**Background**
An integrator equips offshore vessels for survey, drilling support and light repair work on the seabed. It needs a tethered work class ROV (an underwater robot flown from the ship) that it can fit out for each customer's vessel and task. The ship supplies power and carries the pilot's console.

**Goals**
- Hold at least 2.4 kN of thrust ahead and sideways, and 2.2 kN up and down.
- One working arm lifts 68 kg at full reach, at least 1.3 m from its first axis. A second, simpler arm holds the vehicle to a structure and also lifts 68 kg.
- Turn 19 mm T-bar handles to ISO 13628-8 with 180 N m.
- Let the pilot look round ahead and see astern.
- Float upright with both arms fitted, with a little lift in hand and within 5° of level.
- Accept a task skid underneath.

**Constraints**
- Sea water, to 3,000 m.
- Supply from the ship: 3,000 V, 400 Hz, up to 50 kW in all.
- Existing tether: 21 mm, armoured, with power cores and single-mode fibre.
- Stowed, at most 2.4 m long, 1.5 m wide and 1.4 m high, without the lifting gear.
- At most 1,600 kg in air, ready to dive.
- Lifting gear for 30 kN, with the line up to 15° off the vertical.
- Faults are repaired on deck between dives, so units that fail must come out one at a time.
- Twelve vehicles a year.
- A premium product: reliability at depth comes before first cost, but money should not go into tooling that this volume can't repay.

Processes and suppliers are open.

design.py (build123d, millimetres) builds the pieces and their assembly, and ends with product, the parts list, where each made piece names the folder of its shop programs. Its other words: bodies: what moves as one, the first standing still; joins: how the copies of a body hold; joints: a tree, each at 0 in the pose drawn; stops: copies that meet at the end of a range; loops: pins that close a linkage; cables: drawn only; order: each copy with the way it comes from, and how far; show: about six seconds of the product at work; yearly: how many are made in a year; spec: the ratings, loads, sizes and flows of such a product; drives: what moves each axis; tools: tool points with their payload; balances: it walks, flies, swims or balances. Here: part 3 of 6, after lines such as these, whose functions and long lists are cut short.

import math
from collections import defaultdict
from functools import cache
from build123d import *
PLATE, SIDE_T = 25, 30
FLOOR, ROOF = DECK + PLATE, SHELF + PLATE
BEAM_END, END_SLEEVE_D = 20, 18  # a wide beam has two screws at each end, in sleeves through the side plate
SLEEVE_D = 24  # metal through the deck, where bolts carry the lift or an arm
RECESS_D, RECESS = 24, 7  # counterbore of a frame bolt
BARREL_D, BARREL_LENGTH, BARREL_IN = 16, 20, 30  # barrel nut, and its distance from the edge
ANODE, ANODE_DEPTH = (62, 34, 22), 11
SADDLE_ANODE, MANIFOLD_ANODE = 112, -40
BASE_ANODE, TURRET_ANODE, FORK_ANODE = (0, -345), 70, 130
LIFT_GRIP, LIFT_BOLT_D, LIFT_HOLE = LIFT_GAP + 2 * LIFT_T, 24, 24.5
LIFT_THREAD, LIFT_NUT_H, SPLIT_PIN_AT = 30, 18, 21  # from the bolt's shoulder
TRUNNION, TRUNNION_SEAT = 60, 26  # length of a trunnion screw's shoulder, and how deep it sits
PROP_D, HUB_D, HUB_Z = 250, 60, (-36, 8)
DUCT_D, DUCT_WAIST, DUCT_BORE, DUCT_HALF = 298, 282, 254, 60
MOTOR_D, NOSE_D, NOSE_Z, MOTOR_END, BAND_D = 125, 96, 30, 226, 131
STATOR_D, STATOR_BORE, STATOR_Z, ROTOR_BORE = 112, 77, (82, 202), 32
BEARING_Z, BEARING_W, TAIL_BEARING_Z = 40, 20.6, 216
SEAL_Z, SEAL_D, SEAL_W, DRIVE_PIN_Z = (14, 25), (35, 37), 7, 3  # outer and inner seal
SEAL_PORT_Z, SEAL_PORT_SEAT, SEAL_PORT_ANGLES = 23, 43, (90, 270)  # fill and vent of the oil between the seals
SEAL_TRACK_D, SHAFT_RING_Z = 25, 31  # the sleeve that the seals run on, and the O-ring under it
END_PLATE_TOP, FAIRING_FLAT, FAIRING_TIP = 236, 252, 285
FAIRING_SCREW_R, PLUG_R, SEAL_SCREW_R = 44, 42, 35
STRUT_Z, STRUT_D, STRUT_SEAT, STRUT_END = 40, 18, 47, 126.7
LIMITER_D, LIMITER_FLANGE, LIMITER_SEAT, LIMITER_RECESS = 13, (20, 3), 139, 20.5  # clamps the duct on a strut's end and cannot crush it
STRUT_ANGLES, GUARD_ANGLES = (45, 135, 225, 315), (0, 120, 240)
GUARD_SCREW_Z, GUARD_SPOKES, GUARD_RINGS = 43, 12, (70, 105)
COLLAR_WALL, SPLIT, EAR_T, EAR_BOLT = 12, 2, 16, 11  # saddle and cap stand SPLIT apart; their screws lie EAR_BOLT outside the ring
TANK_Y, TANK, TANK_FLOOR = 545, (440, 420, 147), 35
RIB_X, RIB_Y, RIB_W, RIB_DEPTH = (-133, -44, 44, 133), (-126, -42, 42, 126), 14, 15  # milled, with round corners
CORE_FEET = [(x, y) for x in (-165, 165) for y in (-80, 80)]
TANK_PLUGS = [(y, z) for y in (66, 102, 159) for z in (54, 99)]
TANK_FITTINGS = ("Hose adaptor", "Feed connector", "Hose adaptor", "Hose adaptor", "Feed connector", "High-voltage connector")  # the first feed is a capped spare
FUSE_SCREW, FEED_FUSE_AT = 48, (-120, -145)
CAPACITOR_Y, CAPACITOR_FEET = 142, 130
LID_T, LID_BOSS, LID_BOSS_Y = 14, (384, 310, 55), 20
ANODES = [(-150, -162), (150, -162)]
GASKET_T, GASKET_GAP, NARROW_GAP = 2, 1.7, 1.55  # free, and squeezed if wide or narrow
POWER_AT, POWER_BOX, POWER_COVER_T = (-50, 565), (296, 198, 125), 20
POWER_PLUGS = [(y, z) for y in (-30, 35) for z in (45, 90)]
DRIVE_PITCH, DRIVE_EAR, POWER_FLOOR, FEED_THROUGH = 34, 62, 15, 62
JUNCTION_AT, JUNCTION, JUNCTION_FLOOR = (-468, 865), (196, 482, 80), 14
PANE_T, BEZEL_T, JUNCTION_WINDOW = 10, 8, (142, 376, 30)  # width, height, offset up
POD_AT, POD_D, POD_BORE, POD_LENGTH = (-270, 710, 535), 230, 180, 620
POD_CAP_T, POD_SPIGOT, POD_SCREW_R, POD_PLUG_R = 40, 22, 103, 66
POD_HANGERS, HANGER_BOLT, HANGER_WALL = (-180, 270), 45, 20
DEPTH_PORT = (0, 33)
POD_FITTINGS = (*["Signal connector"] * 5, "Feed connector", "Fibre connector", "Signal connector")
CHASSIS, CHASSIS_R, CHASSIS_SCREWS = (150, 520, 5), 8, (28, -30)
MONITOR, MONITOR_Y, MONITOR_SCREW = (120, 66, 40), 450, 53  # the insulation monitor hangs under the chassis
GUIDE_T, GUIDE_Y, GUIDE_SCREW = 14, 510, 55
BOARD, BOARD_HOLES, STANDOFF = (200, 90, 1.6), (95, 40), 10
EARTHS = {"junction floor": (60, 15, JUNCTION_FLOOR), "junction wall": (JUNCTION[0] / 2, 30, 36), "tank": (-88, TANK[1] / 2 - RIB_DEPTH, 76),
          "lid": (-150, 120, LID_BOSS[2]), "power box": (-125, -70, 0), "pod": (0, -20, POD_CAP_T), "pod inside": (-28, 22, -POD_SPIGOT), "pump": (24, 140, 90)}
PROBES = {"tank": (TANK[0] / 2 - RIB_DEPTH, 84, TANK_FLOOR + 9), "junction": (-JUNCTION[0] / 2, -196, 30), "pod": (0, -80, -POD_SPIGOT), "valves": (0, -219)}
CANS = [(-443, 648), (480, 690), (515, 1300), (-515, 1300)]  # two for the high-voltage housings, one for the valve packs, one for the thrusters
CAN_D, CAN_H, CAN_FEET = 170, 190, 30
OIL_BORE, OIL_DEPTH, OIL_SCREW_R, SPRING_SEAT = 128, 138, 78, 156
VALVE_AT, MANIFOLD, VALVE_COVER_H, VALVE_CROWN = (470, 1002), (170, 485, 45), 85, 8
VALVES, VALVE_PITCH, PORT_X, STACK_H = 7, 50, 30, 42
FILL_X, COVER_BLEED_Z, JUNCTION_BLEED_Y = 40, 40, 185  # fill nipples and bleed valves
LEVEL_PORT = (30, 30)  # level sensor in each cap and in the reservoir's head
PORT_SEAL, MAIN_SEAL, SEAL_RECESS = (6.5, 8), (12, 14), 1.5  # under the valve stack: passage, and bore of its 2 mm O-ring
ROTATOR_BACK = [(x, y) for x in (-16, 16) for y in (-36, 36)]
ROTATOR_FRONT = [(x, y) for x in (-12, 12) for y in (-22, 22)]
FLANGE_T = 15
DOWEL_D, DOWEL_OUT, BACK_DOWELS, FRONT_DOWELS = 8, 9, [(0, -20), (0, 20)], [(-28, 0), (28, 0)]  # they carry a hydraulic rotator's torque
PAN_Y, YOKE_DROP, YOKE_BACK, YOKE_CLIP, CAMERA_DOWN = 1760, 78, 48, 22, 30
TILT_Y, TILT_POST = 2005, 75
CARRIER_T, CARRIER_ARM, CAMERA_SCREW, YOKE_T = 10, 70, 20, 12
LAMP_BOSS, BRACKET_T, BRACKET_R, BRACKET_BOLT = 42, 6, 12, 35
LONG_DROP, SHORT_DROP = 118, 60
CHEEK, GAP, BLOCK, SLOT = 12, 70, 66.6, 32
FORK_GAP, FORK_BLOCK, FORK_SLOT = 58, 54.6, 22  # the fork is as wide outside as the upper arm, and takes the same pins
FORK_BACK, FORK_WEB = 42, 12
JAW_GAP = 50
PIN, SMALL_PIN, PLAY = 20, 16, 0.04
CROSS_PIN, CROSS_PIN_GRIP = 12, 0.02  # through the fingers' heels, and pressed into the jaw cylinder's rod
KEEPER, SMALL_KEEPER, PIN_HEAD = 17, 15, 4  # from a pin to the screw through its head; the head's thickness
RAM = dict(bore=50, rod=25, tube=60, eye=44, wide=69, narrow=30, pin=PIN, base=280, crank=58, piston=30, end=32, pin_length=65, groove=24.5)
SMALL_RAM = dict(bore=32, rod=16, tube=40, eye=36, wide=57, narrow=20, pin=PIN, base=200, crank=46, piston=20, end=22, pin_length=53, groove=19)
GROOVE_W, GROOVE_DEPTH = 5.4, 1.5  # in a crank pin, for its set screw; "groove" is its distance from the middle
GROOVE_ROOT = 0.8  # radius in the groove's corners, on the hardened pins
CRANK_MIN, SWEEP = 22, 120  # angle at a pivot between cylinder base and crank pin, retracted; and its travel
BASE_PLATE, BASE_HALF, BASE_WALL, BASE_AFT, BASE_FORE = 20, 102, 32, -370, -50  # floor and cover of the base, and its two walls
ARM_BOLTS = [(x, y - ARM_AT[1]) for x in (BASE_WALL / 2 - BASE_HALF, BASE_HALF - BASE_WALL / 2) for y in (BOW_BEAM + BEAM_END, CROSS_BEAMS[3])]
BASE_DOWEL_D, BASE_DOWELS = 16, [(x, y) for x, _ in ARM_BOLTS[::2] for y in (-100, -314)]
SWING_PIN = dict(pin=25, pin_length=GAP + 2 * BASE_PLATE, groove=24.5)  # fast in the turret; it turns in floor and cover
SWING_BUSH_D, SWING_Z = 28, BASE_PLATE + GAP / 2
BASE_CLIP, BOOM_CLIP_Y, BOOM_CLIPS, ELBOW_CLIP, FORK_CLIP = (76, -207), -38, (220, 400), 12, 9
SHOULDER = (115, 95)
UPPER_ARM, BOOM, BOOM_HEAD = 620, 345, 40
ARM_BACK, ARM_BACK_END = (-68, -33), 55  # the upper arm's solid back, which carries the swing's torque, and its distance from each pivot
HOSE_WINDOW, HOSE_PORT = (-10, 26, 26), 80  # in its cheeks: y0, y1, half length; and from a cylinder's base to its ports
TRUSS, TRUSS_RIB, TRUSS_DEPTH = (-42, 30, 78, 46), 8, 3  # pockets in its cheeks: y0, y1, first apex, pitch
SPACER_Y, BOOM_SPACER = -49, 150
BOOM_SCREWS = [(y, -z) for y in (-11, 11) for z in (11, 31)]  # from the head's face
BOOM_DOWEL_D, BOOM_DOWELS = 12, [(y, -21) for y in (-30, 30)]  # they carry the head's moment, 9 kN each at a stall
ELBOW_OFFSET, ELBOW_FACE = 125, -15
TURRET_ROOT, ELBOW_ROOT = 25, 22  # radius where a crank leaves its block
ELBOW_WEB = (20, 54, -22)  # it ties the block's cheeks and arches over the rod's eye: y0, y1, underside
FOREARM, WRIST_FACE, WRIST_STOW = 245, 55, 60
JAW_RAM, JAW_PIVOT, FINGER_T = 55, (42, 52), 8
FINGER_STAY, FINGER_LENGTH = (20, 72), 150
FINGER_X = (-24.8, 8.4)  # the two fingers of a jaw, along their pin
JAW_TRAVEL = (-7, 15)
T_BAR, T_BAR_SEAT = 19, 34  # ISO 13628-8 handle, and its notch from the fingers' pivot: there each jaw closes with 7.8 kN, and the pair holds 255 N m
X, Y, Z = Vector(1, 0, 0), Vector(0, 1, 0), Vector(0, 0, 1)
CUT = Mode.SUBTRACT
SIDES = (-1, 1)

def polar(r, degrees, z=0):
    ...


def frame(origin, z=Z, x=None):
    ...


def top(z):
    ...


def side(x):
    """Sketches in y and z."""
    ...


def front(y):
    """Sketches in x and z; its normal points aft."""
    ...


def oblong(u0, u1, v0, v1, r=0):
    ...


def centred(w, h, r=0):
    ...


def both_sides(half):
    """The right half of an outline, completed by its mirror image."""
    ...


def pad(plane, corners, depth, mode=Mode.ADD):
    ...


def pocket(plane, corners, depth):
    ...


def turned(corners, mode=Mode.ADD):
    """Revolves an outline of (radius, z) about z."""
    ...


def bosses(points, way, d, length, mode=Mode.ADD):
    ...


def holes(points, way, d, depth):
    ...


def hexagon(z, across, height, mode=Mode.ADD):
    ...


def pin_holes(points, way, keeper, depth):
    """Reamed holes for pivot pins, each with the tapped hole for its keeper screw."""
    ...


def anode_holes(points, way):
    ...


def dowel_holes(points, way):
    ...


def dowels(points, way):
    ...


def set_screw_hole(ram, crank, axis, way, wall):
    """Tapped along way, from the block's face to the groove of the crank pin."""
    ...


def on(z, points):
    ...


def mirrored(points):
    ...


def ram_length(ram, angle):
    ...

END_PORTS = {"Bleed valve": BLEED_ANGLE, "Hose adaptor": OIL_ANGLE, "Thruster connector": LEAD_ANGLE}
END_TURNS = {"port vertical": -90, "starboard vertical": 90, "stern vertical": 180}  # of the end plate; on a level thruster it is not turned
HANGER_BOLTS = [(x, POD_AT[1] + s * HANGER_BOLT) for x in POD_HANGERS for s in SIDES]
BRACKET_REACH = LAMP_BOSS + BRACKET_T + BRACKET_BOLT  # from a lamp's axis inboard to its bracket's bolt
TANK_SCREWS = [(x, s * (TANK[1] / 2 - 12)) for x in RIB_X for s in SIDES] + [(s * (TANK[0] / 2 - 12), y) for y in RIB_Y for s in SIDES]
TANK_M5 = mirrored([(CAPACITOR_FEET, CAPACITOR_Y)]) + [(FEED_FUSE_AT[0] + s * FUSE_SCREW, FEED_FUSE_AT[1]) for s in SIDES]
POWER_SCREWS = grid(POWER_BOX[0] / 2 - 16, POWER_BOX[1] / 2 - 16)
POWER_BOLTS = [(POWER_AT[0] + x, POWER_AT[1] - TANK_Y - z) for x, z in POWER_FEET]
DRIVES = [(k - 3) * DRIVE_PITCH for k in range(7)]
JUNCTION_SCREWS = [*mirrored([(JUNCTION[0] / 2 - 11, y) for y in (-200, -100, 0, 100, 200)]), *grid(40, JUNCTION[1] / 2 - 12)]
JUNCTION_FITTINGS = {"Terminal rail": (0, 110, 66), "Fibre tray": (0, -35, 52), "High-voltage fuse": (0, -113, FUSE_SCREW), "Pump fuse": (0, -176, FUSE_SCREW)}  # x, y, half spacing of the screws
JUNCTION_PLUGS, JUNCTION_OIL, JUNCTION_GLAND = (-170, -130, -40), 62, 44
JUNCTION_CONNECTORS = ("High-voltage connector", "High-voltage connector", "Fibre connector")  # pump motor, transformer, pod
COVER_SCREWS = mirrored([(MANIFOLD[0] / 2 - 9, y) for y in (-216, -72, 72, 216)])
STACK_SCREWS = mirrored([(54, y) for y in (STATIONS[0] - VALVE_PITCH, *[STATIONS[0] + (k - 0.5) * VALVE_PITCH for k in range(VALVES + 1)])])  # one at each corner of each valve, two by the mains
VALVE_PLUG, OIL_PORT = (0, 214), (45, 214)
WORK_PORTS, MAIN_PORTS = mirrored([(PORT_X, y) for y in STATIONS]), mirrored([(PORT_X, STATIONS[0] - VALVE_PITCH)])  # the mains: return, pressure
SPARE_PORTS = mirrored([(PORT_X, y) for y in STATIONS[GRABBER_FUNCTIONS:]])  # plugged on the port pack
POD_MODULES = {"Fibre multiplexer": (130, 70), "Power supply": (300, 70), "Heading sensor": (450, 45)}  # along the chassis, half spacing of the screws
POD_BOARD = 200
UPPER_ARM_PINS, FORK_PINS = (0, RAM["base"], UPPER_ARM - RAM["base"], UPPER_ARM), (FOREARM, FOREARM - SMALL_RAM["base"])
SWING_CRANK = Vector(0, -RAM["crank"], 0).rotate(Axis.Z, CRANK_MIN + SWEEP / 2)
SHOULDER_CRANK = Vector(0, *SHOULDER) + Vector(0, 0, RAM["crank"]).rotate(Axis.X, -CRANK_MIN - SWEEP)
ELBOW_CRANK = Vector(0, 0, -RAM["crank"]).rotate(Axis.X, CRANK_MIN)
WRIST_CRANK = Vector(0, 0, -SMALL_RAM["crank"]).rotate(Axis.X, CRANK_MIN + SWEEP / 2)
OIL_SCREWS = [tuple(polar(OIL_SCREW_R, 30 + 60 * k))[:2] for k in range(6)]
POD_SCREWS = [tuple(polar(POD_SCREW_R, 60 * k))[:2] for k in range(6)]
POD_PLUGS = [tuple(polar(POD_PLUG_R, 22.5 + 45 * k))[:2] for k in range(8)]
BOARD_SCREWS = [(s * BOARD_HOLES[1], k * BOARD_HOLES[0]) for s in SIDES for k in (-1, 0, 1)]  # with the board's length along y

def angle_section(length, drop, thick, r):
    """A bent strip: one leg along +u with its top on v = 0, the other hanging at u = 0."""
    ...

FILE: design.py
def rotator_output(d, length, dowelled):
    with BuildPart() as output:
        turned([(0, length - 40), (20, length - 40), (20, length + 0.5), (d / 2 - 8, length + 0.5), (d / 2 - 8, length + FLANGE_T), (0, length + FLANGE_T)])
        holes(on(length + FLANGE_T, ROTATOR_FRONT), -Z, 8, FLANGE_T - 0.5)
        if dowelled:
            dowels(on(length + FLANGE_T, FRONT_DOWELS), Z)
    return output.part


def make_yoke():
    with BuildPart() as yoke:
        back = -YOKE_BACK - YOKE_T
        pad(front(48), [(back, 0), (back, -130), (-YOKE_BACK, -130), (-YOKE_BACK, -YOKE_T), (30, -YOKE_T), (30, 0)], 96)
        holes(on(0, ROTATOR_FRONT), -Z, 9, YOKE_T)
        holes([(back, y, -YOKE_DROP + x) for x, y in ROTATOR_BACK], X, 9, YOKE_T)
        holes([(back, 0, -YOKE_CLIP)], X, 6, YOKE_T)
    return yoke.part


def make_tilt_post():
    with BuildPart() as post:
        pad(top(0), centred(50, 70), TILT_POST)
        holes(on(0, ROTATOR_FRONT), Z, 8, 22)
        holes(on(TILT_POST, ROTATOR_FRONT), -Z, 8, 22)
    return post.part


def make_carrier():
    with BuildPart() as plate:
        pad(top(0), centred(2 * CARRIER_ARM + 36, 72, 14), CARRIER_T)
        holes(on(0, [*ROTATOR_FRONT, (CARRIER_ARM, 0), *[(-CARRIER_ARM, s * CAMERA_SCREW) for s in SIDES]]), Z, 9, CARRIER_T)
    return plate.part


def lamp_bracket(drop):
    with BuildPart() as bracket:
        pad(front(20), [(LAMP_BOSS + u, drop + v, *r) for u, v, *r in angle_section(BRACKET_T + BRACKET_BOLT + 18, drop + 18, BRACKET_T, BRACKET_R)], 40)
        holes([(LAMP_BOSS, 0, 0)], X, 9, BRACKET_T)
        holes([(BRACKET_REACH, 0, drop)], -Z, 11, BRACKET_T)
    return bracket.part


def make_long_bracket():
    return lamp_bracket(LONG_DROP)


def make_short_bracket():
    return lamp_bracket(SHORT_DROP)


def mounting_boss(points, length):
    """A flat foot toward +x with M8 holes."""
    pad(side(10), centred(26, length, 6), LAMP_BOSS - 10)
    holes([(LAMP_BOSS, 0, z) for z in points], -X, 8, 16)


def make_lamp():
    with BuildPart() as lamp:
        turned([(0, -42), (12, -42), (12, -30), (31, -30, 5), (31, -2), (40, 0), (40, 40, 3), (31, 40), (27, 33), (27, 27), (0, 27)])
        mounting_boss([0], 26)
    return lamp.part


def make_lamp_window():
    with BuildPart() as window:
        turned([(0, 27), (27, 27), (27, 33), (0, 33)])
        bosses([polar(15, 60 * k, 33) for k in range(6)], Z, 7, 1)
    return window.part


def make_stern_camera():
    with BuildPart() as camera:
        turned([(0, -70), (10, -70), (10, -55), (21, -55, 3), (21, 38, 1), (17, 38), (17, 30), (0, 30)])
        mounting_boss([0], 26)
    return camera.part


def make_pilot_camera():
    with BuildPart() as camera:
        turned([(0, -130), (12, -130), (12, -112), (36, -112, 4), (36, 85), (41, 88), (41, 128, 2), (33, 128), (33, 120), (0, 120)])
        mounting_boss([s * CAMERA_SCREW for s in SIDES], 70)
    return camera.part


def make_sonar():
    with BuildPart() as sonar:
        pad(side(LAMP_BOSS - 130), [(-50, -70, 8), (50, -70, 8), (50, 20, 8), (10, 20), (10, 80, 8), (-50, 80, 8)], 130)
        holes([(LAMP_BOSS, 0, s * CAMERA_SCREW) for s in SIDES], -X, 8, 16)
    return sonar.part


def deck_camera(bezel):
    r = MOTOR_D / 2
    with BuildPart() as camera:
        turned([(0, -130), (14, -130), (14, -110), (r, -110, 6), (r, 130), (bezel / 2, 140), (bezel / 2, 200, 3), (bezel / 2 - 12, 200), (42, 182), (42, 174), (0, 174)])
    return camera.part


def make_zoom_camera():
    return deck_camera(145)


def make_low_light_camera():
    return deck_camera(175)


def make_camera_port():
    with BuildPart() as port:
        turned([(0, 174), (42, 174), (42, 182), (0, 182)])
    return port.part


# ---------------------------------------------------------------- arms


def base_plate(z):
    """Floor or cover of an arm's base, with the seat of a swing bush and the hole of the cylinder's pin."""
    pad(top(z), both_sides([(BASE_HALF, BASE_AFT, 12), (BASE_HALF, BASE_FORE + 4, 12), (36, -10, 15), (36, 36, 35)]), BASE_PLATE)
    holes([(0, 0, z)], Z, SWING_BUSH_D, BASE_PLATE)
    holes([(0, -RAM["base"], z)], Z, PIN + 0.1, BASE_PLATE)


def make_arm_base():
    """A channel: its walls and the dowels in them carry the cover against the arm's tilting moment."""
    with BuildPart() as base:
        base_plate(0)
        for s in SIDES:
            pad(top(BASE_PLATE), oblong(s * (BASE_HALF - BASE_WALL), s * BASE_HALF, BASE_AFT, BASE_FORE, 12), GAP)
        holes(on(0, ARM_BOLTS), Z, 13.5, BASE_PLATE + GAP)
        holes(on(BASE_PLATE + GAP, BASE_DOWELS), -Z, BASE_DOWEL_D, BASE_PLATE + 2)
    return base.part

def make_arm_base_plate():
    """The cover; the swing cylinder's hoses go through its window."""
    with BuildPart() as plate:
        base_plate(0)
        pocket(top(0), oblong(-50, 50, -240, -110, 20), BASE_PLATE)
        holes([(0, -RAM["base"], CHEEK)], Z, 46, BASE_PLATE - CHEEK)
        holes([(0, KEEPER - RAM["base"], 0)], Z, 5, CHEEK)
        holes(on(0, ARM_BOLTS), Z, 13.5, BASE_PLATE)
        holes(on(0, BASE_DOWELS), Z, BASE_DOWEL_D + 0.1, BASE_PLATE)
        holes(on(0, [BASE_ANODE, *mirrored([BASE_CLIP])]), Z, 6, BASE_PLATE)
    return plate.part


def spacer(length, outside=30, bore=13):
    r = outside / 2
    with BuildPart() as sleeve:
        turned([(bore / 2, 0), (r - 0.5, 0), (r, 0.5), (r, length - 0.5), (r - 0.5, length), (bore / 2, length)])
    return sleeve.part


def make_arm_spacer():
    return spacer(GAP)


def make_deck_sleeve():
    return spacer(PLATE, SLEEVE_D)


def make_beam_sleeve():
    return spacer(SIDE_T - RECESS, END_SLEEVE_D, 11)


def make_finger_stay():
    return spacer(FINGER_X[1] - FINGER_X[0] - FINGER_T, 14, 6.6)


def make_turret():
    half, mid = BLOCK / 2, SWING_Z
    low, high = mid - half, mid + half
    with BuildPart() as turret:
        pad(top(low), [(-half, 60), (-half, -31, 30), (82, -31, 22), (82, 15, 22), (half, 22, TURRET_ROOT), (half, 60)], BLOCK)
        pad(side(-half), [(36, low), (178, low, 24), (178, 70, 20), (138, 130, 25), (85, 130, 25), (46, high, 12), (36, high)], BLOCK)
        pocket(front(25), oblong(-90, 90, mid - SLOT / 2, mid + SLOT / 2), 60)
        pocket(front(92), oblong(-SLOT / 2, SLOT / 2, 0, 138), -90)
        holes([(0, 0, low)], Z, SWING_PIN["pin"], BLOCK)
        set_screw_hole(SWING_PIN, Z * mid, Z, X, half)
        anode_holes([(0, TURRET_ANODE, low)], Z)
        holes([SWING_CRANK + Z * low], Z, PIN, BLOCK)
        holes([(-half, *SHOULDER)], X, PIN + 3, BLOCK)
        holes([SHOULDER_CRANK - X * half], X, PIN, BLOCK)
        set_screw_hole(RAM, SWING_CRANK + Z * mid, Z, -X, 82 - SWING_CRANK.X)
        set_screw_hole(RAM, SHOULDER_CRANK, X, -Y, 178 - SHOULDER_CRANK.Y)
    return turret.part


def truss_pocket(k):
    """The corners of the k-th triangle from a pivot."""
    y0, y1, first, pitch = TRUSS
    base, apex = (y0, y1) if k % 2 else (y1, y0)
    z, half = first + k * pitch, pitch - TRUSS_RIB
    return [(base, z - half, 7), (apex, z, 7), (base, z + half, 7)]


def make_upper_arm():
    """A channel, milled from the solid; the shoulder's and the elbow's cylinder lie in it and swing out of its open front."""
    half, (back, floor), (y0, y1, reach) = GAP / 2 + CHEEK, ARM_BACK, HOSE_WINDOW
    with BuildPart() as arm:
        pad(side(-half), [(-40, -42, 36), (42, -42, 40), (42, UPPER_ARM + 42, 40), (-40, UPPER_ARM + 42, 36), (back, UPPER_ARM - 100, 60), (back, 100, 60)], 2 * half)
        pocket(front(floor), oblong(-GAP / 2, GAP / 2, -50, UPPER_ARM + 50), -80)
        for end, way in ((0, 1), (UPPER_ARM, -1)):
            pocket(front(floor), [(x, end + way * z, *r) for x, z, *r in both_sides([(GAP / 2, -50), (GAP / 2, ARM_BACK_END, 18)])], floor - back)
            window = end + way * (RAM["base"] - HOSE_PORT)
            pocket(side(-half), oblong(y0, y1, window - reach, window + reach, 14), 2 * half)
            for s in SIDES:
                for k in range(2):
                    pocket(side(s * half), [(y, end + way * z, r) for y, z, r in truss_pocket(k)], -s * TRUSS_DEPTH)
        holes([(-half, 0, z) for z in UPPER_ARM_PINS], X, PIN + 0.1, 2 * half)
        holes([(half, KEEPER, z) for z in UPPER_ARM_PINS], -X, 5, CHEEK)
        for s in SIDES:
            holes([(s * half, BOOM_CLIP_Y, z) for z in BOOM_CLIPS[:1 if s > 0 else 2]], -s * X, 6, 13)
    return arm.part


def make_boom_plate():
    with BuildPart() as plate:
        pad(side(-CHEEK / 2), [(-40, -42, 36), (42, -42, 40), (42, BOOM - 1, 6), (-42, BOOM - 1, 6), (-68, 200, 60), (-68, 100, 60)], CHEEK)
        pin_holes([(-CHEEK / 2, 0, z) for z in UPPER_ARM_PINS[:2]], X, Y, CHEEK)
        holes([(-CHEEK / 2, SPACER_Y, BOOM_SPACER)], X, 13.5, CHEEK)
        holes([(-CHEEK / 2, BOOM_CLIP_Y, BOOM_CLIPS[0])], X, 6, CHEEK)
        holes([(-CHEEK / 2, y, BOOM + z) for y, z in BOOM_SCREWS], X, 9, CHEEK)
        holes([(-CHEEK / 2, y, BOOM + z) for y, z in BOOM_DOWELS], X, BOOM_DOWEL_D + 0.1, CHEEK)
    return plate.part


def make_boom_head():
    with BuildPart() as block:
        pad(top(-BOOM_HEAD), centred(GAP, 96), BOOM_HEAD)
        holes(on(0, ROTATOR_BACK), -Z, 9, BOOM_HEAD)
        dowel_holes(on(0, BACK_DOWELS), -Z)
        for s in SIDES:
            holes([(s * GAP / 2, y, z) for y, z in BOOM_SCREWS], -s * X, 8, 17)
            holes([(s * GAP / 2, y, z) for y, z in BOOM_DOWELS], -s * X, BOOM_DOWEL_D, CHEEK + 1)
    return block.part


def make_elbow_block():
    half, tip, (y0, y1, underside) = BLOCK / 2, ELBOW_OFFSET + 48, ELBOW_WEB
    with BuildPart() as block:
        pad(side(-half), [(-32, 32, 30), (-32, -24, 20), (0, -78, 20), (46, -78, 20), (46, ELBOW_FACE, ELBOW_ROOT), (tip, ELBOW_FACE), (tip, 32, 4)], BLOCK)
        pocket(front(y0), oblong(-SLOT / 2, SLOT / 2, -90, 40), 90)
        pocket(front(y1), oblong(-SLOT / 2, SLOT / 2, -90, underside, 11), y1 - y0)
        holes([(-half, 0, 0)], X, PIN + 3, BLOCK)
        holes([ELBOW_CRANK - X * half], X, PIN, BLOCK)
        set_screw_hole(RAM, ELBOW_CRANK, X, Z, 78 + ELBOW_CRANK.Z)
        holes([(x, ELBOW_OFFSET + y, 32) for x, y in ROTATOR_BACK], -Z, 9, 32 - ELBOW_FACE)
        dowel_holes([(x, ELBOW_OFFSET + y, ELBOW_FACE) for x, y in BACK_DOWELS], Z)
        anode_holes([(0, ELBOW_OFFSET, 32)], -Z)
        holes([(-half, ELBOW_OFFSET, ELBOW_CLIP)], X, 6, 13)
    return block.part


def make_forearm_fork():
    """A web ties its cheeks; the wrist cylinder's hoses come in through the web's window."""
    half, web_end, ports = GAP / 2 + CHEEK, FOREARM - 40, FORK_PINS[1] + 110
    with BuildPart() as fork:
        pad(side(-half), [(-FORK_BACK, 0), (32, 0), (32, 150, 100), (28, FOREARM + 29, 27), (-24, FOREARM + 29, 27), (-FORK_BACK, web_end, 40)], 2 * half)
        pocket(front(40), both_sides([(FORK_GAP / 2, 18, 11), (FORK_GAP / 2, FOREARM + 30)]), 40 + FORK_BACK - FORK_WEB)
        pocket(front(0), both_sides([(FORK_GAP / 2, web_end, 13), (FORK_GAP / 2, FOREARM + 30)]), FORK_BACK)
        pocket(front(0), oblong(-14, 14, ports - 28, ports + 28, 13), FORK_BACK)
        holes([(-half, 0, z) for z in FORK_PINS], X, PIN + 0.1, 2 * half)
        holes([(-half, KEEPER, z) for z in FORK_PINS], X, 5, 11)
        holes(on(0, ROTATOR_FRONT), Z, 9, 19)
        holes([(-half, 0, FORK_ANODE)], X, 6, ANODE_DEPTH)
        holes([(0, -FORK_BACK, FORK_CLIP)], Y, 6, 13)
        dowel_holes(on(0, FRONT_DOWELS), Z)
    return fork.part


def make_wrist_block():
    half = FORK_BLOCK / 2
    with BuildPart() as block:
        pad(side(-half), [(-26, -26, 25), (65, -26, 19), (65, 12, 15), (26, 34, 11), (26, WRIST_FACE), (-26, WRIST_FACE)], FORK_BLOCK)
        pad(top(WRIST_FACE - FLANGE_T), centred(92, 52), FLANGE_T)
        pocket(top(-30), oblong(-FORK_SLOT / 2, FORK_SLOT / 2, -30, 70), 46)
        holes([(-half, 0, 0)], X, PIN + 3, FORK_BLOCK)
        holes([WRIST_CRANK - X * half], X, PIN, FORK_BLOCK)
        set_screw_hole(SMALL_RAM, WRIST_CRANK, X, -Y, 65 - WRIST_CRANK.Y)
        holes([(y, x, WRIST_FACE) for x, y in ROTATOR_BACK], -Z, 9, FLANGE_T)
        dowel_holes([(y, x, WRIST_FACE) for x, y in BACK_DOWELS], -Z)
    return block.part


def make_jaw_head():
    half, (y, z) = JAW_GAP / 2 + CHEEK, JAW_PIVOT
    with BuildPart() as head:
        pad(side(-half), both_sides([(44, 0), (y + 20, 30, 15), (y + 20, z + 20, 19)]), 2 * half)
        pocket(top(20), centred(JAW_GAP, 140), z + 1)
        holes([(0, 0, 0)], Z, 30, 20)
        holes(on(0, ROTATOR_FRONT), Z, 9, 20)
        holes(on(20, ROTATOR_FRONT), -Z, 15, 9)
        dowel_holes(on(0, FRONT_DOWELS), Z)
        holes([(-half, s * y, z) for s in SIDES], X, SMALL_PIN + 0.1, 2 * half)
        holes([(half, 0, z)], -X, 14, CHEEK)  # lets the cross pin in, and is then plugged
        holes([(-half, 0, z)], X, 6.6, CHEEK)  # for a drift
        for s in SIDES:
            holes([(-s * half, s * y, z - SMALL_KEEPER)], s * X, 5, CHEEK)
    return head.part


def make_finger():
    """The lobe at its root has a square notch for a T-bar, which lies along the pins."""
    heel = -JAW_PIVOT[0]
    teeth = [c for k in range(4) for c in ((-14 + 6 * k, 141 - 10 * k), (-16 + 6 * k, 134 - 10 * k))]
    apex, lip = heel + T_BAR / math.sqrt(2), 9
    notch = [(apex - lip, T_BAR_SEAT + 15, 3), (apex - lip, T_BAR_SEAT + lip, 1), (apex, T_BAR_SEAT, 3), (apex - lip, T_BAR_SEAT - lip, 1), (apex - lip, 16, 4)]
    with BuildPart() as finger:
        pad(top(0), [(heel - 20, -16, 12), (18, -18, 16), (18, 24, 30), (38, 70, 50), (24, 122, 60), (-16, FINGER_LENGTH + 3, 2), (-22, FINGER_LENGTH - 5, 2),
                     *teeth, (8, 98, 6), (7, 60, 20), *notch, (heel - 20, 16, 12)], FINGER_T)
        with BuildSketch():
            with Locations((heel - 1.5, 0)):
                SlotCenterToCenter(4, CROSS_PIN + 0.3)
        extrude(amount=FINGER_T, mode=CUT)
        holes([(0, 0, 0)], Z, SMALL_PIN + 0.05, FINGER_T)
        holes(on(0, [FINGER_STAY]), Z, 6.6, FINGER_T)
    return finger.part


def pivot_pin(d, grip, keeper):
    """A screw through its head keeps it in and stops it turning; the shank points to -z."""
    r, head = (d - PLAY) / 2, keeper + 5
    with BuildPart() as pin:
        turned([(0, PIN_HEAD), (head - 0.5, PIN_HEAD), (head, PIN_HEAD - 0.5), (head, 0), (r, 0), (r, 1.5 - grip), (r - 1, -grip), (0, -grip)])
        holes([(keeper, 0, 0)], Z, 5.5, PIN_HEAD)
    return pin.part


def make_pivot_pin():
    return pivot_pin(PIN, GAP + 2 * CHEEK, KEEPER)


def make_small_pivot_pin():
    return pivot_pin(SMALL_PIN, JAW_GAP + 2 * CHEEK, SMALL_KEEPER)


def crank_pin(ram, root=0):
    """A set screw in its groove keeps it in."""
    r, half = (ram["pin"] - PLAY) / 2, ram["pin_length"] / 2
    low, high, floor = ram["groove"] - GROOVE_W / 2, ram["groove"] + GROOVE_W / 2, ram["pin"] / 2 - GROOVE_DEPTH
    with BuildPart() as pin:
        turned([(0, -half), (r - 0.5, -half), (r, 0.8 - half), (r, low), (floor, low, root), (floor, high, root), (r, high), (r, half - 0.8), (r - 0.5, half), (0, half)])
    return pin.part


def make_crank_pin():
    return crank_pin(RAM, GROOVE_ROOT)


def make_swing_pin():
    return crank_pin(SWING_PIN, GROOVE_ROOT)


def make_wrist_crank_pin():
    return crank_pin(SMALL_RAM)


def make_jaw_cross_pin():
    return make_dowel(CROSS_PIN + CROSS_PIN_GRIP, JAW_GAP - 2)


def ram_barrel(ram):
    """Along z from its base eye, whose pin lies along x."""
    stroke = math.ceil(ram_length(ram, CRANK_MIN + SWEEP) - ram_length(ram, CRANK_MIN))
    inner = ram["end"] + ram["piston"] + stroke
    tip, r = inner + ram["bore"] * 3 // 8, ram["tube"] / 2
    with BuildPart() as barrel:
        turned([(0, 0), (ram["eye"] / 2 - 4, 0), (r, ram["end"] - 6), (r, tip, 2), (ram["rod"] / 2 + 0.03, tip), (ram["rod"] / 2 + 0.03, inner),
                (ram["bore"] / 2, inner), (ram["bore"] / 2, ram["end"]), (0, ram["end"])])
        bosses([(-ram["wide"] / 2, 0, 0)], X, ram["eye"], ram["wide"])
        holes([(-ram["wide"] / 2, 0, 0)], X, ram["pin"] + 0.05, ram["wide"])
    return barrel.part


def ram_rod(ram):
    """Along -z from its eye."""
    foot = ram["end"] + 0.1 - ram_length(ram, CRANK_MIN)
    with BuildPart() as rod:
        turned([(0, foot), (ram["bore"] / 2 - 0.03, foot), (ram["bore"] / 2 - 0.03, foot + ram["piston"]), (ram["rod"] / 2, foot + ram["piston"]), (ram["rod"] / 2, 0), (0, 0)])
        bosses([(-ram["narrow"] / 2, 0, 0)], X, ram["eye"], ram["narrow"])
        holes([(-ram["narrow"] / 2, 0, 0)], X, ram["pin"] + 0.1, ram["narrow"])
    return rod.part


def make_jaw_cylinder():
    with BuildPart() as barrel:
        turned([(0, 0), (42, 0), (42, JAW_RAM), (8.03, JAW_RAM), (8.03, 46), (16, 46), (16, 8), (0, 8)])
        holes(on(0, ROTATOR_FRONT), Z, 9, JAW_RAM)
        dowel_holes(on(0, FRONT_DOWELS), Z)
        dowels(on(JAW_RAM, FRONT_DOWELS), Z)
    return barrel.part


def make_jaw_rod():
    eye, foot = JAW_RAM + JAW_PIVOT[1], 8 - JAW_TRAVEL[0]
    with BuildPart() as rod:
        turned([(0, foot), (15.97, foot), (15.97, foot + 16), (8, foot + 16), (8, eye - 7), (0, eye - 7)])
        bosses([(-8.1, 0, eye)], X, 24, 16.2)
        holes([(-8.1, 0, eye)], X, CROSS_PIN, 16.2)
    return rod.part


# ---------------------------------------------------------------- standard parts

CAP_HEADS = {3: (5.5, 2.5), 4: (7, 3), 5: (8.5, 4), 6: (10, 5), 8: (13, 6), 10: (16, 8), 12: (18, 10), 16: (24, 14)}  # ISO 4762: head, key
NUTS = {6: (10, 6), 10: (16, 10), 12: (18, 12)}  # across flats, height
PITCH = {3: 0.5, 4: 0.7, 5: 0.8, 6: 1, 8: 1.25, 10: 1.5, 12: 1.75, 14: 1.5, 16: 1.5, 20: 1.5, 22: 1.5, 32: 1.5, 33: 2}  # fine from M14


def shank(d, length):
    return [(0, -length), (d / 2 - 0.6, -length), (d / 2, 0.6 - length), (d / 2, 0)]


@cache
def make_cap_screw(d, length):
    head, key = CAP_HEADS[d]
    with BuildPart() as screw:
        turned([*shank(d, length), (head / 2, 0), (head / 2, 0.9 * d), (head / 2 - 0.09 * d, d), (0, d)])
        hexagon(0.45 * d, key, d, CUT)
    return screw.part


@cache
def make_flange_screw(d, length):
    """ISO 7380-2 button head with a collar."""
    with BuildPart() as screw:
        turned([*shank(d, length), (1.1 * d, 0), (1.1 * d, 0.2 * d), (0.85 * d, 0.2 * d), (0.65 * d, 0.55 * d, 0.3 * d), (0, 0.55 * d)])
        hexagon(0.2 * d, round(0.6 * d), d, CUT)
    return screw.part


@cache
def make_set_screw(d, length):
    with BuildPart() as screw:
        turned([*shank(d, length), (0, 0)])
        hexagon(-0.39 * length, d / 2, length, CUT)
    return screw.part


def make_guard_screw():
    with BuildPart() as screw:
        turned([*shank(4.2, 25), (4, 0), (4, 3.1, 2), (0, 3.1)])
        hexagon(1.3, 3, 3, CUT)
    return screw.part


def make_tie_bolt(length):
    with BuildPart() as bolt:
        turned([*shank(12, length), (20, 0), (20, 4), (0, 4)])
        hexagon(4, 18, 8)
    return bolt.part


def make_lift_bolt():
    """Its nut seats on the shoulder, and so doesn't squeeze the cheeks."""
    with BuildPart() as bolt:
        turned([*shank(20, LIFT_GRIP + LIFT_THREAD)[:-1], (10, -LIFT_GRIP), (LIFT_BOLT_D / 2, -LIFT_GRIP), (LIFT_BOLT_D / 2, 0), (0, 0)])
        hexagon(0, 36, 15)
        holes([(-10, 0, -LIFT_GRIP - SPLIT_PIN_AT)], X, 5, 20)
    return bolt.part


def make_lift_nut():
    with BuildPart() as nut:
        hexagon(0, 30, LIFT_NUT_H)
        turned([(0, 0), (15, 0), (17.4, 1.9), (17.4, LIFT_NUT_H - 1.9), (15, LIFT_NUT_H), (0, LIFT_NUT_H)], Mode.INTERSECT)
        holes([(0, 0, 0)], Z, 20, LIFT_NUT_H)
    return nut.part


def make_split_pin():
    """The eye seats on z = 0; the legs are spread behind the bolt."""
    with BuildPart() as pin:
        pad(front(1.5), both_sides([(0, -22), (9, -27.2), (10, -25.5), (1.9, -20.6), (1.9, 0), (4.5, 3, 3), (4.5, 10, 4)]), 3)
        holes([(0, -1.5, 5.6)], Y, 4.5, 3)
    return pin.part


@cache
def make_lock_nut(d):
    across, height = NUTS[d]
    with BuildPart() as nut:
        turned([(0, 0), (1.05 * d + 0.5, 0), (1.05 * d + 0.5, 1.5), (across / 2 - 0.5, 1.5), (across / 2 - 0.5, height + 1, 1), (0, height + 1)])
        hexagon(1.5, across, height - 3)
        holes([(0, 0, 0)], Z, d, height + 1)
    return nut.part


def make_bulkhead_nut():
    with BuildPart() as nut:
        hexagon(0, 24, 8)
        turned([(0, 0), (12, 0), (14, 1.6), (14, 6.4), (12, 8), (0, 8)], Mode.INTERSECT)
        holes([(0, 0, 0)], Z, 16, 8)
    return nut.part


def make_barrel_nut():
    with BuildPart() as nut:
        Cylinder(BARREL_D / 2, BARREL_LENGTH)
        chamfer(nut.faces().sort_by(Axis.Z)[0].edges(), 1)
        holes([(-BARREL_D / 2, 0, 0)], X, 10, BARREL_D)
        pocket(top(BARREL_LENGTH / 2 - 2), centred(BARREL_D, 1.6), 2)
    return nut.part


def make_trunnion_screw():
    """The shoulder bears on z = 0."""
    with BuildPart() as screw:
        turned([*shank(16, 20), (10, 0), (10, TRUNNION), (16, TRUNNION), (16, TRUNNION + 14, 1), (0, TRUNNION + 14)])
        hexagon(TRUNNION + 6, 10, 8, CUT)
    return screw.part


def make_bush(bore, outside, length, flange, thick):
    """The flange bears on z = 0; the sleeve points to -z."""
    with BuildPart() as bush:
        turned([(bore / 2 + 0.03, thick - length), (outside / 2, thick - length), (outside / 2, 0), (flange / 2, 0), (flange / 2, thick), (bore / 2 + 0.03, thick)])
    return bush.part


def make_dowel(d, length):
    with BuildPart() as pin:
        turned([(0, 0), (d / 2 - 0.5, 0), (d / 2, 0.8), (d / 2, length - 0.8), (d / 2 - 0.5, length), (0, length)])
    return pin.part


def make_o_ring(bore, cord):
    with BuildPart() as seal:
        Torus((bore + cord) / 2, cord / 2)
    return seal.part


# ---------------------------------------------------------------- where each copy goes, in the order of assembly

COPIES, BODIES, FASTENERS = defaultdict(list), defaultdict(list, frame=[]), {}
JOINS, JOINTS, STOPS, LOOPS, DRIVES_LIST, TOOLS, VIEWS, STUDS, ENDS, UNITS = [], [], [], [], [], [], {}, {}, {}, {}


def listed(v):
    return [round(c, 4) for c in Vector(v)]


class Bench:
    """A sub-assembly, laid out in a frame of its own."""

    def __init__(self, name, base=Location(), body="frame"):
        self.name, self.base, self.body, self.steps = name, base, body, []

    def point(self, p):
        return (self.base * Pos(Vector(p))).position

    def way(self, v):
        return (self.point(v) - self.base.position).normalized()

    def aside(self, name, place=Location(), body=None):
        return Bench(f"{self.name} {name}", self.base * place, body or self.body)

    def within(self, place, body=None):
        """The same bench, seen from another frame."""
        view = Bench(self.name, self.base * place, body or self.body)
        view.steps = self.steps
        return view

    def then(self, *moves):
        """The last copies come in round a corner: further moves of their way out."""
        step = self.steps[-1]
        step["path"] = [listed(Vector(step.pop("from")) * step.pop("travel")), *[listed(self.way(m) * m.length) for m in moves]]

    def several(self, piece, places, way=Z, travel=80, body=None, together=False, in_place=None):
        names = []
        for place in places:
            COPIES[piece].append(self.base * place)
            names.append(f"{piece}-{len(COPIES[piece])}")
        BODIES[body or self.body] += names
        if together:
            self.steps[-1]["put"] += names
        elif in_place:
            self.steps.append({"put": list(names), "in_place": in_place})
        else:
            self.steps.append({"put": list(names), "from": listed(self.way(way)), "travel": travel})
        return names

    def put(self, piece, place=Location(), way=Z, travel=80, **more):
        return self.several(piece, [place], way, travel, **more)[0]

    def fit(self, other, way, travel):
        self.steps += [{"group": other.name, "steps": other.steps}, {"put": ["@" + other.name], "from": listed(self.way(way)), "travel": travel}]

    def screws(self, d, length, points, way, kind="Cap screw", piece=None, sunk=0):
        """Heads bear at points; the shanks point along way."""
        piece = piece or f"{kind} M{d}x{length}"
        FASTENERS[piece] = (kind, d, length)
        return self.several(piece, [frame(p, -way) for p in points], -way, length + sunk + 2)

    def bolts(self, length, points, way):
        """Frame bolts; points lie on the plate's face, above the counterbore."""
        return self.screws(10, length, [Vector(p) + way * RECESS for p in points], way, "Flange screw")

    def nuts(self, d, points, way):
        return self.several(f"Lock nut M{d}", [frame(p, way) for p in points], way, 24)

    def barrel_nuts(self, plate, points, way, normal):
        """For bolts that enter the plate's edge at points."""
        nuts = self.several("Barrel nut", [frame(Vector(p) + way * BARREL_IN, normal, way) for p in points], normal, PLATE + 2)
        JOINS.extend([nut, plate, "press"] for nut in nuts)

    def fittings(self, piece, points, way):
        return self.several(piece, [frame(p, way) for p in points], way, 20)

    def clips(self, points, way, along, piece="Cable clip"):
        self.several(piece, [frame(p, way, way.cross(along)) for p in points], way, 20)

    def anodes(self, points, way, along):
        self.several("Anode", [frame(p, way, along) for p in points], way, 30)
        self.screws(6, 20, [Vector(p) + way * (ANODE[2] - 10) for p in points], -way, sunk=10)

    def earth(self, where, way):
        STUDS[where] = self.point(EARTHS[where]), self.way(way)
        self.fittings("Earth stud", [EARTHS[where]], way)

    def pin(self, at, axis, keeper, small=False):
        """A pivot pin, centred on at, that goes in along axis; its screw lies toward keeper."""
        grip = (JAW_GAP if small else GAP) + 2 * CHEEK
        head = Vector(at) - axis * grip / 2
        self.put("Small pivot pin" if small else "Pivot pin", frame(head, -axis, keeper), -axis, grip + 6)
        self.screws(5, 12, [head - axis * PIN_HEAD + keeper * (SMALL_KEEPER if small else KEEPER)], axis, piece="Keeper screw, thread lock")

    def lift_bolt(self, at, axis, across):
        """Centred on at; it goes in along axis, and takes a nut and a split pin."""
        shoulder = Vector(at) + axis * LIFT_GRIP / 2
        bolt = self.put("Lift bolt", frame(shoulder - axis * LIFT_GRIP, -axis, across), -axis, LIFT_GRIP + LIFT_THREAD + 2)
        self.put("Lift nut", frame(shoulder, axis, across), axis, LIFT_THREAD + 2)
        JOINS.append([self.put("Split pin", frame(shoulder + axis * SPLIT_PIN_AT + across * 10, across, across.cross(axis)), across, 30), bolt, "linked"])
        return bolt

    def bushes(self, block, at, axis, width=BLOCK):
        for s in SIDES:
            JOINS.append([self.put("Bush 20", frame(Vector(at) + axis * s * width / 2, axis * s), axis * s, 20), block, "press"])

    def joint(self, name, parent, child, at, axis, span=None, kind="hinge", **more):
        JOINTS.append({"name": name, "type": kind, "on": parent, "moves": child, "at": listed(self.point(at)), "axis": listed(self.way(axis)),
                       **({"range": list(span)} if span else {}), **more})


def drive(joint, by, rated, peak, speed, **more):
    DRIVES_LIST.append({"joint": joint, "by": list(by), "rated": rated, "peak": peak, "speed": speed, **more})


def thruster(name, place):
    b, rotor = Bench(name + " thruster", place), name + " propeller"
    housing = b.put("Motor housing")
    stator = b.put("Thruster stator", travel=170)
    shaft_group = b.aside("rotor", body=rotor)
    shaft = shaft_group.put("Thruster shaft")
    magnets = shaft_group.put("Thruster rotor", Pos(0, 0, STATOR_Z[0]), travel=160)
    tail_inner = shaft_group.put("Tail bearing inner ring", Pos(0, 0, TAIL_BEARING_Z), travel=30)
    shaft_group.put("Tail bearing outer ring", Pos(0, 0, TAIL_BEARING_Z), body="frame", together=True)
    b.fit(shaft_group, Z, 280)
    outer = b.put("Thrust bearing outer ring", Pos(0, 0, BEARING_Z), -Z, 110)
    inner = b.put("Thrust bearing inner ring", Pos(0, 0, BEARING_Z), body=rotor, together=True)
    b.put("Shaft O-ring", Pos(0, 0, SHAFT_RING_Z), -Z, 70, body=rotor)
    b.put("Seal sleeve", way=-Z, body=rotor)
    cap_group = b.aside("seal cap")
    cap = cap_group.put("Seal cap")
    seals = [cap_group.put("Shaft seal", frame((0, 0, SEAL_Z[0] + SEAL_W), -Z), travel=40), cap_group.put("Inner shaft seal", Pos(0, 0, SEAL_Z[1]), travel=40)]
    cap_group.put("Seal cap O-ring", Pos(0, 0, 35.4), travel=20)
    b.fit(cap_group, -Z, 90)
    b.screws(5, 20, [polar(SEAL_SCREW_R, a, HUB_Z[1] + 11) for a in GUARD_ANGLES], Z)
    for a in SEAL_PORT_ANGLES:
        b.fittings("Seal screw", [polar(SEAL_PORT_SEAT, a, SEAL_PORT_Z)], polar(1, a))
    end = ENDS[name] = b.within(Rot(0, 0, END_TURNS.get(name, 0)))
    tail_group = end.aside("end plate")
    plate = tail_group.put("End plate")
    tail_group.put("End plate O-ring", Pos(0, 0, MOTOR_END - 6.5), -Z, 20)
    washer = tail_group.put("Wave washer", Pos(0, 0, TAIL_BEARING_Z + 12), -Z, 30)
    for fitting, angle in END_PORTS.items():
        tail_group.fittings(fitting, [polar(PLUG_R, angle, END_PLATE_TOP)], Z)
    b.fit(tail_group, Z, 40)
    band = b.put("Band clamp", Pos(0, 0, MOTOR_END), in_place="opened")
    end.put("Fairing", travel=60)
    b.screws(5, 20, [polar(FAIRING_SCREW_R, a, FAIRING_FLAT - 5) for a in STRUT_ANGLES], -Z)
    pin = b.put("Drive pin", frame((-18, 0, DRIVE_PIN_Z), X), X, 50, body=rotor)
    b.put("Guard", way=-Z, travel=120)
    for a in STRUT_ANGLES:
        b.put("Duct strut", frame(polar(STRUT_SEAT, a, STRUT_Z), polar(1, a)), polar(1, a), 30)
    b.put("Duct", way=-Z, travel=140)
    for a in STRUT_ANGLES:
        b.fittings("Duct limiter", [polar(LIMITER_SEAT, a, STRUT_Z)], polar(1, a))
        b.screws(8, 110, [polar(LIMITER_SEAT + LIMITER_FLANGE[1], a, STRUT_Z)], -polar(1, a))
    b.put("Propeller", way=-Z, travel=90, body=rotor)
    b.put("Spinner", frame((0, 0, HUB_Z[0]), -Z), -Z, 40, body=rotor)
    b.within(Location(), rotor).screws(8, 35, [(0, 0, HUB_Z[0] - 16)], Z, piece="Propeller screw, thread lock")
    b.put("Guard", Rot(180, 0, 0), -Z, 50)
    for a in GUARD_ANGLES:
        b.several("Guard screw", [frame(polar(DUCT_WAIST / 2, a, s * GUARD_SCREW_Z), polar(1, a)) for s in SIDES], polar(1, a), 28)
    # Seats of bearings, seals and drive pin are drawn at nominal size; the parts' own tolerances make them tight
    JOINS.extend([[stator, housing, "glue"], [magnets, shaft, "glue"], [inner, shaft, "press"], [outer, housing, "press"], [tail_inner, shaft, "press"],
                  *[[seal, cap, "press"] for seal in seals], [pin, shaft, "press"], [washer, plate, "clamp"], [band, housing, "clamp"], [band, plate, "clamp"]])
    b.joint(rotor, "frame", rotor, (0, 0, 0), Z)
    drive(rotor, (stator, magnets), 24, 40, 9000)
    return b, housing


def close_collar(b, piece, held, r):
    """The two screws draw the cap toward its saddle, and the pair grips what lies between."""
    cap = b.put(piece, Rot(0, 0, 180), -X)
    b.screws(8, 30, [(-EAR_T, s * (r + EAR_BOLT), 0) for s in SIDES], X)
    JOINS.append([cap, held, "clamp"])


def node_board(b):
    """On spacers above z = 0, its length along y."""
    b.several("Board spacer", [Pos(x, y, 0) for x, y in BOARD_SCREWS], travel=20)
    b.put("Node board", Pos(0, 0, STANDOFF) * Rot(0, 0, 90), travel=30)
    b.screws(3, 16, on(STANDOFF + BOARD[2], BOARD_SCREWS), -Z)


def lay_gasket(b, piece, z, gap=GASKET_GAP):
    b.put(piece, Pos(0, 0, z - (GASKET_T - gap) / 2))


def facing_aft(x, y, z):
    return frame((x, y, z), -Y, X)


LID_Z = TANK[2] + GASKET_GAP
TANK_PLACE = Pos(0, TANK_Y, FLOOR)
POWER_PLACE = facing_aft(*POWER_AT, FLOOR + LID_Z + LID_BOSS[2] + GASKET_GAP + POWER_BOX[1] / 2)
JUNCTION_PLACE = facing_aft(*JUNCTION_AT, FLOOR + JUNCTION[1] / 2)
POD_PLACE = frame(POD_AT, X, Y)
VALVE_PLACES = {s: facing_aft(s * VALVE_AT[0], VALVE_AT[1], FLOOR + MANIFOLD[1] / 2) for s in SIDES}


def power_unit():
    b = Bench("transformer", TANK_PLACE)
    b.put("Transformer tank")
    b.put("Transformer", Pos(0, 0, TANK_FLOOR), travel=140)
    b.screws(8, 25, on(TANK_FLOOR + 8, CORE_FEET), -Z)
    b.put("Capacitor", Pos(0, CAPACITOR_Y, TANK_FLOOR), travel=140)
    b.put("Feed fuse", Pos(*FEED_FUSE_AT, TANK_FLOOR), travel=140)
    b.screws(5, 12, on(TANK_FLOOR + 4, TANK_M5), -Z)
    for fitting, p in zip(TANK_FITTINGS, TANK_PLUGS):
        b.fittings(fitting, [(RIB_DEPTH - TANK[0] / 2, *p)], -X)
    b.earth("tank", Y)
    b.fittings("Water probe", [PROBES["tank"]], X)
    lay_gasket(b, "Tank gasket", TANK[2])
    box = Bench("power box", POWER_PLACE)
    box.put("Power box")
    box.several("Thruster drive", [Pos(x, 0, POWER_FLOOR) for x in DRIVES], travel=130)
    box.screws(5, 12, on(POWER_FLOOR + 4, [(x, s * DRIVE_EAR) for x in DRIVES for s in SIDES]), -Z)
    lid = b.aside("lid", Pos(0, 0, LID_Z))
    lid.put("Tank lid")
    lay_gasket(lid.within(Pos(POWER_AT[0], POWER_AT[1] - TANK_Y - FEED_THROUGH, 0)), "Neck gasket", LID_BOSS[2])
    lid.fit(box, Z, 40)
    lid.screws(8, 30, on(LID_BOSS[2] - LID_T, POWER_BOLTS), Z)
    lid.then(-Z * LID_BOSS[2])
    lid.anodes(on(LID_T, ANODES), Z, X)
    lid.earth("lid", Z)
    b.fit(lid, Z, 60)
    b.screws(8, 30, on(LID_Z + LID_T, TANK_SCREWS), -Z)
    box = b.within(TANK_PLACE.inverse() * POWER_PLACE)
    for s in SIDES:
        for k, (y, z) in enumerate(POWER_PLUGS):
            box.fittings("Signal connector" if (s, k) == (1, 1) else "Thruster connector", [(s * POWER_BOX[0] / 2, y, z)], s * X)
    box.fittings("Bleed valve", [(0, POWER_BOX[1] / 2, FEED_THROUGH)], Y)
    box.earth("power box", -Z)
    lay_gasket(box, "Power gasket", POWER_BOX[2], NARROW_GAP)
    box.put("Power cover", Pos(0, 0, POWER_BOX[2] + NARROW_GAP))
    box.screws(8, 30, on(POWER_BOX[2] + NARROW_GAP + POWER_COVER_T - 7, POWER_SCREWS), -Z)
    return b

def junction_box():
    b, (w, h, d) = Bench("termination box", JUNCTION_PLACE), JUNCTION
    b.put("Junction box")
    for piece, (x, y, half) in JUNCTION_FITTINGS.items():
        b.put(piece, Pos(x, y, JUNCTION_FLOOR))
        b.screws(5, 12, [(x + s * half, y, JUNCTION_FLOOR + 4) for s in SIDES], -Z)
    b.fittings("Tether gland", [(0, h / 2, JUNCTION_GLAND)], Y)
    b.fittings("Hose adaptor", [(s * JUNCTION_OIL, h / 2, 34) for s in SIDES], Y)
    for fitting, y in zip(JUNCTION_CONNECTORS, JUNCTION_PLUGS):
        b.fittings(fitting, [(w / 2, y, 36)], X)
    b.fittings("Bleed valve", [(w / 2, JUNCTION_BLEED_Y, 36)], X)
    b.fittings("Water probe", [PROBES["junction"]], -X)
    b.earth("junction floor", Z)
    b.earth("junction wall", X)
    lay_gasket(b, "Junction gasket", d)
    b.put("Junction window", Pos(0, 0, d + GASKET_GAP))
    b.put("Junction bezel", Pos(0, 0, d + GASKET_GAP + PANE_T))
    b.screws(6, 35, on(d + GASKET_GAP + PANE_T + BEZEL_T, JUNCTION_SCREWS), -Z)
    return b


def pod():
    b = Bench("pod", POD_PLACE)
    tube = b.put("Pod tube")
    for piece, place in (("Pod blank cap", Rot(180, 0, 0)), ("Pod connector cap", Pos(0, 0, POD_LENGTH))):
        cap = b.aside(piece.lower(), place)
        cap.put(piece)
        cap.put("Pod O-ring", Pos(0, 0, -12.5), -Z, 20)
        if piece == "Pod blank cap":
            cap.fittings("Vent valve", [(0, 0, POD_CAP_T)], Z)
        else:
            for fitting, point in zip(POD_FITTINGS, on(POD_CAP_T, POD_PLUGS)):
                cap.fittings(fitting, [point], Z)
            cap.fittings("Depth sensor", on(POD_CAP_T, [DEPTH_PORT]), Z)
            cap.earth("pod", Z)
            cap.earth("pod inside", -Z)
            cap.fittings("Leak probe", [PROBES["pod"]], -Z)
            tray = cap.within(frame((0, 0, -POD_SPIGOT), Y, X))
            tray.put("Pod chassis", way=Y)
            tray.screws(6, 16, [(s * CHASSIS_SCREWS[0], CHASSIS[2], CHASSIS_SCREWS[1]) for s in SIDES], -Y)
            for module, (y, half) in POD_MODULES.items():
                tray.put(module, Pos(0, y, 0))
                tray.screws(5, 12, [(0, y + s * half, -CHASSIS[2]) for s in SIDES], Z)
            tray.put("Insulation monitor", Pos(0, MONITOR_Y, -CHASSIS[2]) * Rot(0, 180, 0), -Z)
            tray.screws(5, 12, on(0, mirrored([(MONITOR_SCREW, MONITOR_Y)])), -Z)
            tray.put("Chassis guide", Pos(0, GUIDE_Y, 0), -Z)
            tray.screws(5, 16, [(s * GUIDE_SCREW, GUIDE_Y, 0) for s in SIDES], -Z)
            node_board(tray.within(Pos(0, POD_BOARD, -CHASSIS[2]) * Rot(0, 180, 0)))
        b.within(place).fit(cap, Z, CHASSIS[1] + 40)
        b.within(place).screws(6, 45, on(POD_CAP_T - 7, POD_SCREWS), -Z)
    return b, tube


def hang_pod(roof):
    views = [roof.within(POD_PLACE * Pos(0, 0, x - POD_AT[0]) * Rot(0, 0, 90)) for x in POD_HANGERS]
    for view in views:
        view.put("Pod hanger", way=-X)
    roof.bolts(40, on(ROOF, HANGER_BOLTS), -Z)
    unit, tube = pod()
    roof.fit(unit, -Z, 200)
    for view in views:
        close_collar(view, "Hanger cap", tube, POD_D / 2 + HANGER_WALL)


def valve_pack(s):
    b, t = Bench(("port" if s < 0 else "starboard") + " valve pack", VALVE_PLACES[s]), MANIFOLD[2]
    b.put("Manifold")
    for piece, ports in (("Port O-ring", WORK_PORTS), ("Main O-ring", MAIN_PORTS)):
        b.several(piece, [Pos(x, y, t - SEAL_RECESS / 2) for x, y in ports], travel=20)
    b.put("Valve stack", Pos(0, 0, t))
    b.screws(8, 25, on(t + 10, STACK_SCREWS), -Z)
    b.fittings("Leak probe", on(t, [PROBES["valves"]]), Z)
    node_board(b.within(Pos(0, 0, t + STACK_H)))
    lay_gasket(b, "Valve gasket", t)
    b.put("Valve cover", Pos(0, 0, t + GASKET_GAP), travel=90)
    b.screws(6, 60, on(0, COVER_SCREWS), Z)
    b.fittings("Hose adaptor", on(0, [p for p in [*WORK_PORTS, OIL_PORT] if s > 0 or p not in SPARE_PORTS]), -Z)
    b.fittings("Main adaptor", on(0, MAIN_PORTS), -Z)
    if s < 0:
        b.fittings("Blanking plug", on(0, SPARE_PORTS), -Z)
    b.fittings("Bleed valve", [(0, MANIFOLD[1] / 2, t + GASKET_GAP + COVER_BLEED_Z)], Y)
    b.fittings("Signal connector", on(0, [VALVE_PLUG]), -Z)
    b.anodes([(MANIFOLD_ANODE, MANIFOLD[1] / 2, t / 2)], Y, X)
    return b


def sprung_oil_store(name, at, body, height):
    b = Bench(name, Pos(*at, FLOOR))
    b.put(body)
    b.put("Oil spring", Pos(0, 0, height - SPRING_SEAT), travel=170)
    b.put("Oil piston", Pos(0, 0, height), travel=140)
    b.put("Diaphragm", Pos(0, 0, height), travel=90)
    return b


def compensator(k):
    b = sprung_oil_store(f"compensator {k + 1}", CANS[k], "Compensator body", CAN_H)
    b.put("Compensator cap", Pos(0, 0, CAN_H))
    b.screws(6, 35, on(CAN_H + 22, OIL_SCREWS), -Z)
    b.fittings("Hose adaptor", [(0, 0, CAN_H + 22)], Z)
    b.fittings("Fill nipple", [(-FILL_X, 0, CAN_H + 22)], Z)
    b.fittings("Level sensor", on(CAN_H + 22, [LEVEL_PORT]), Z)
    return b
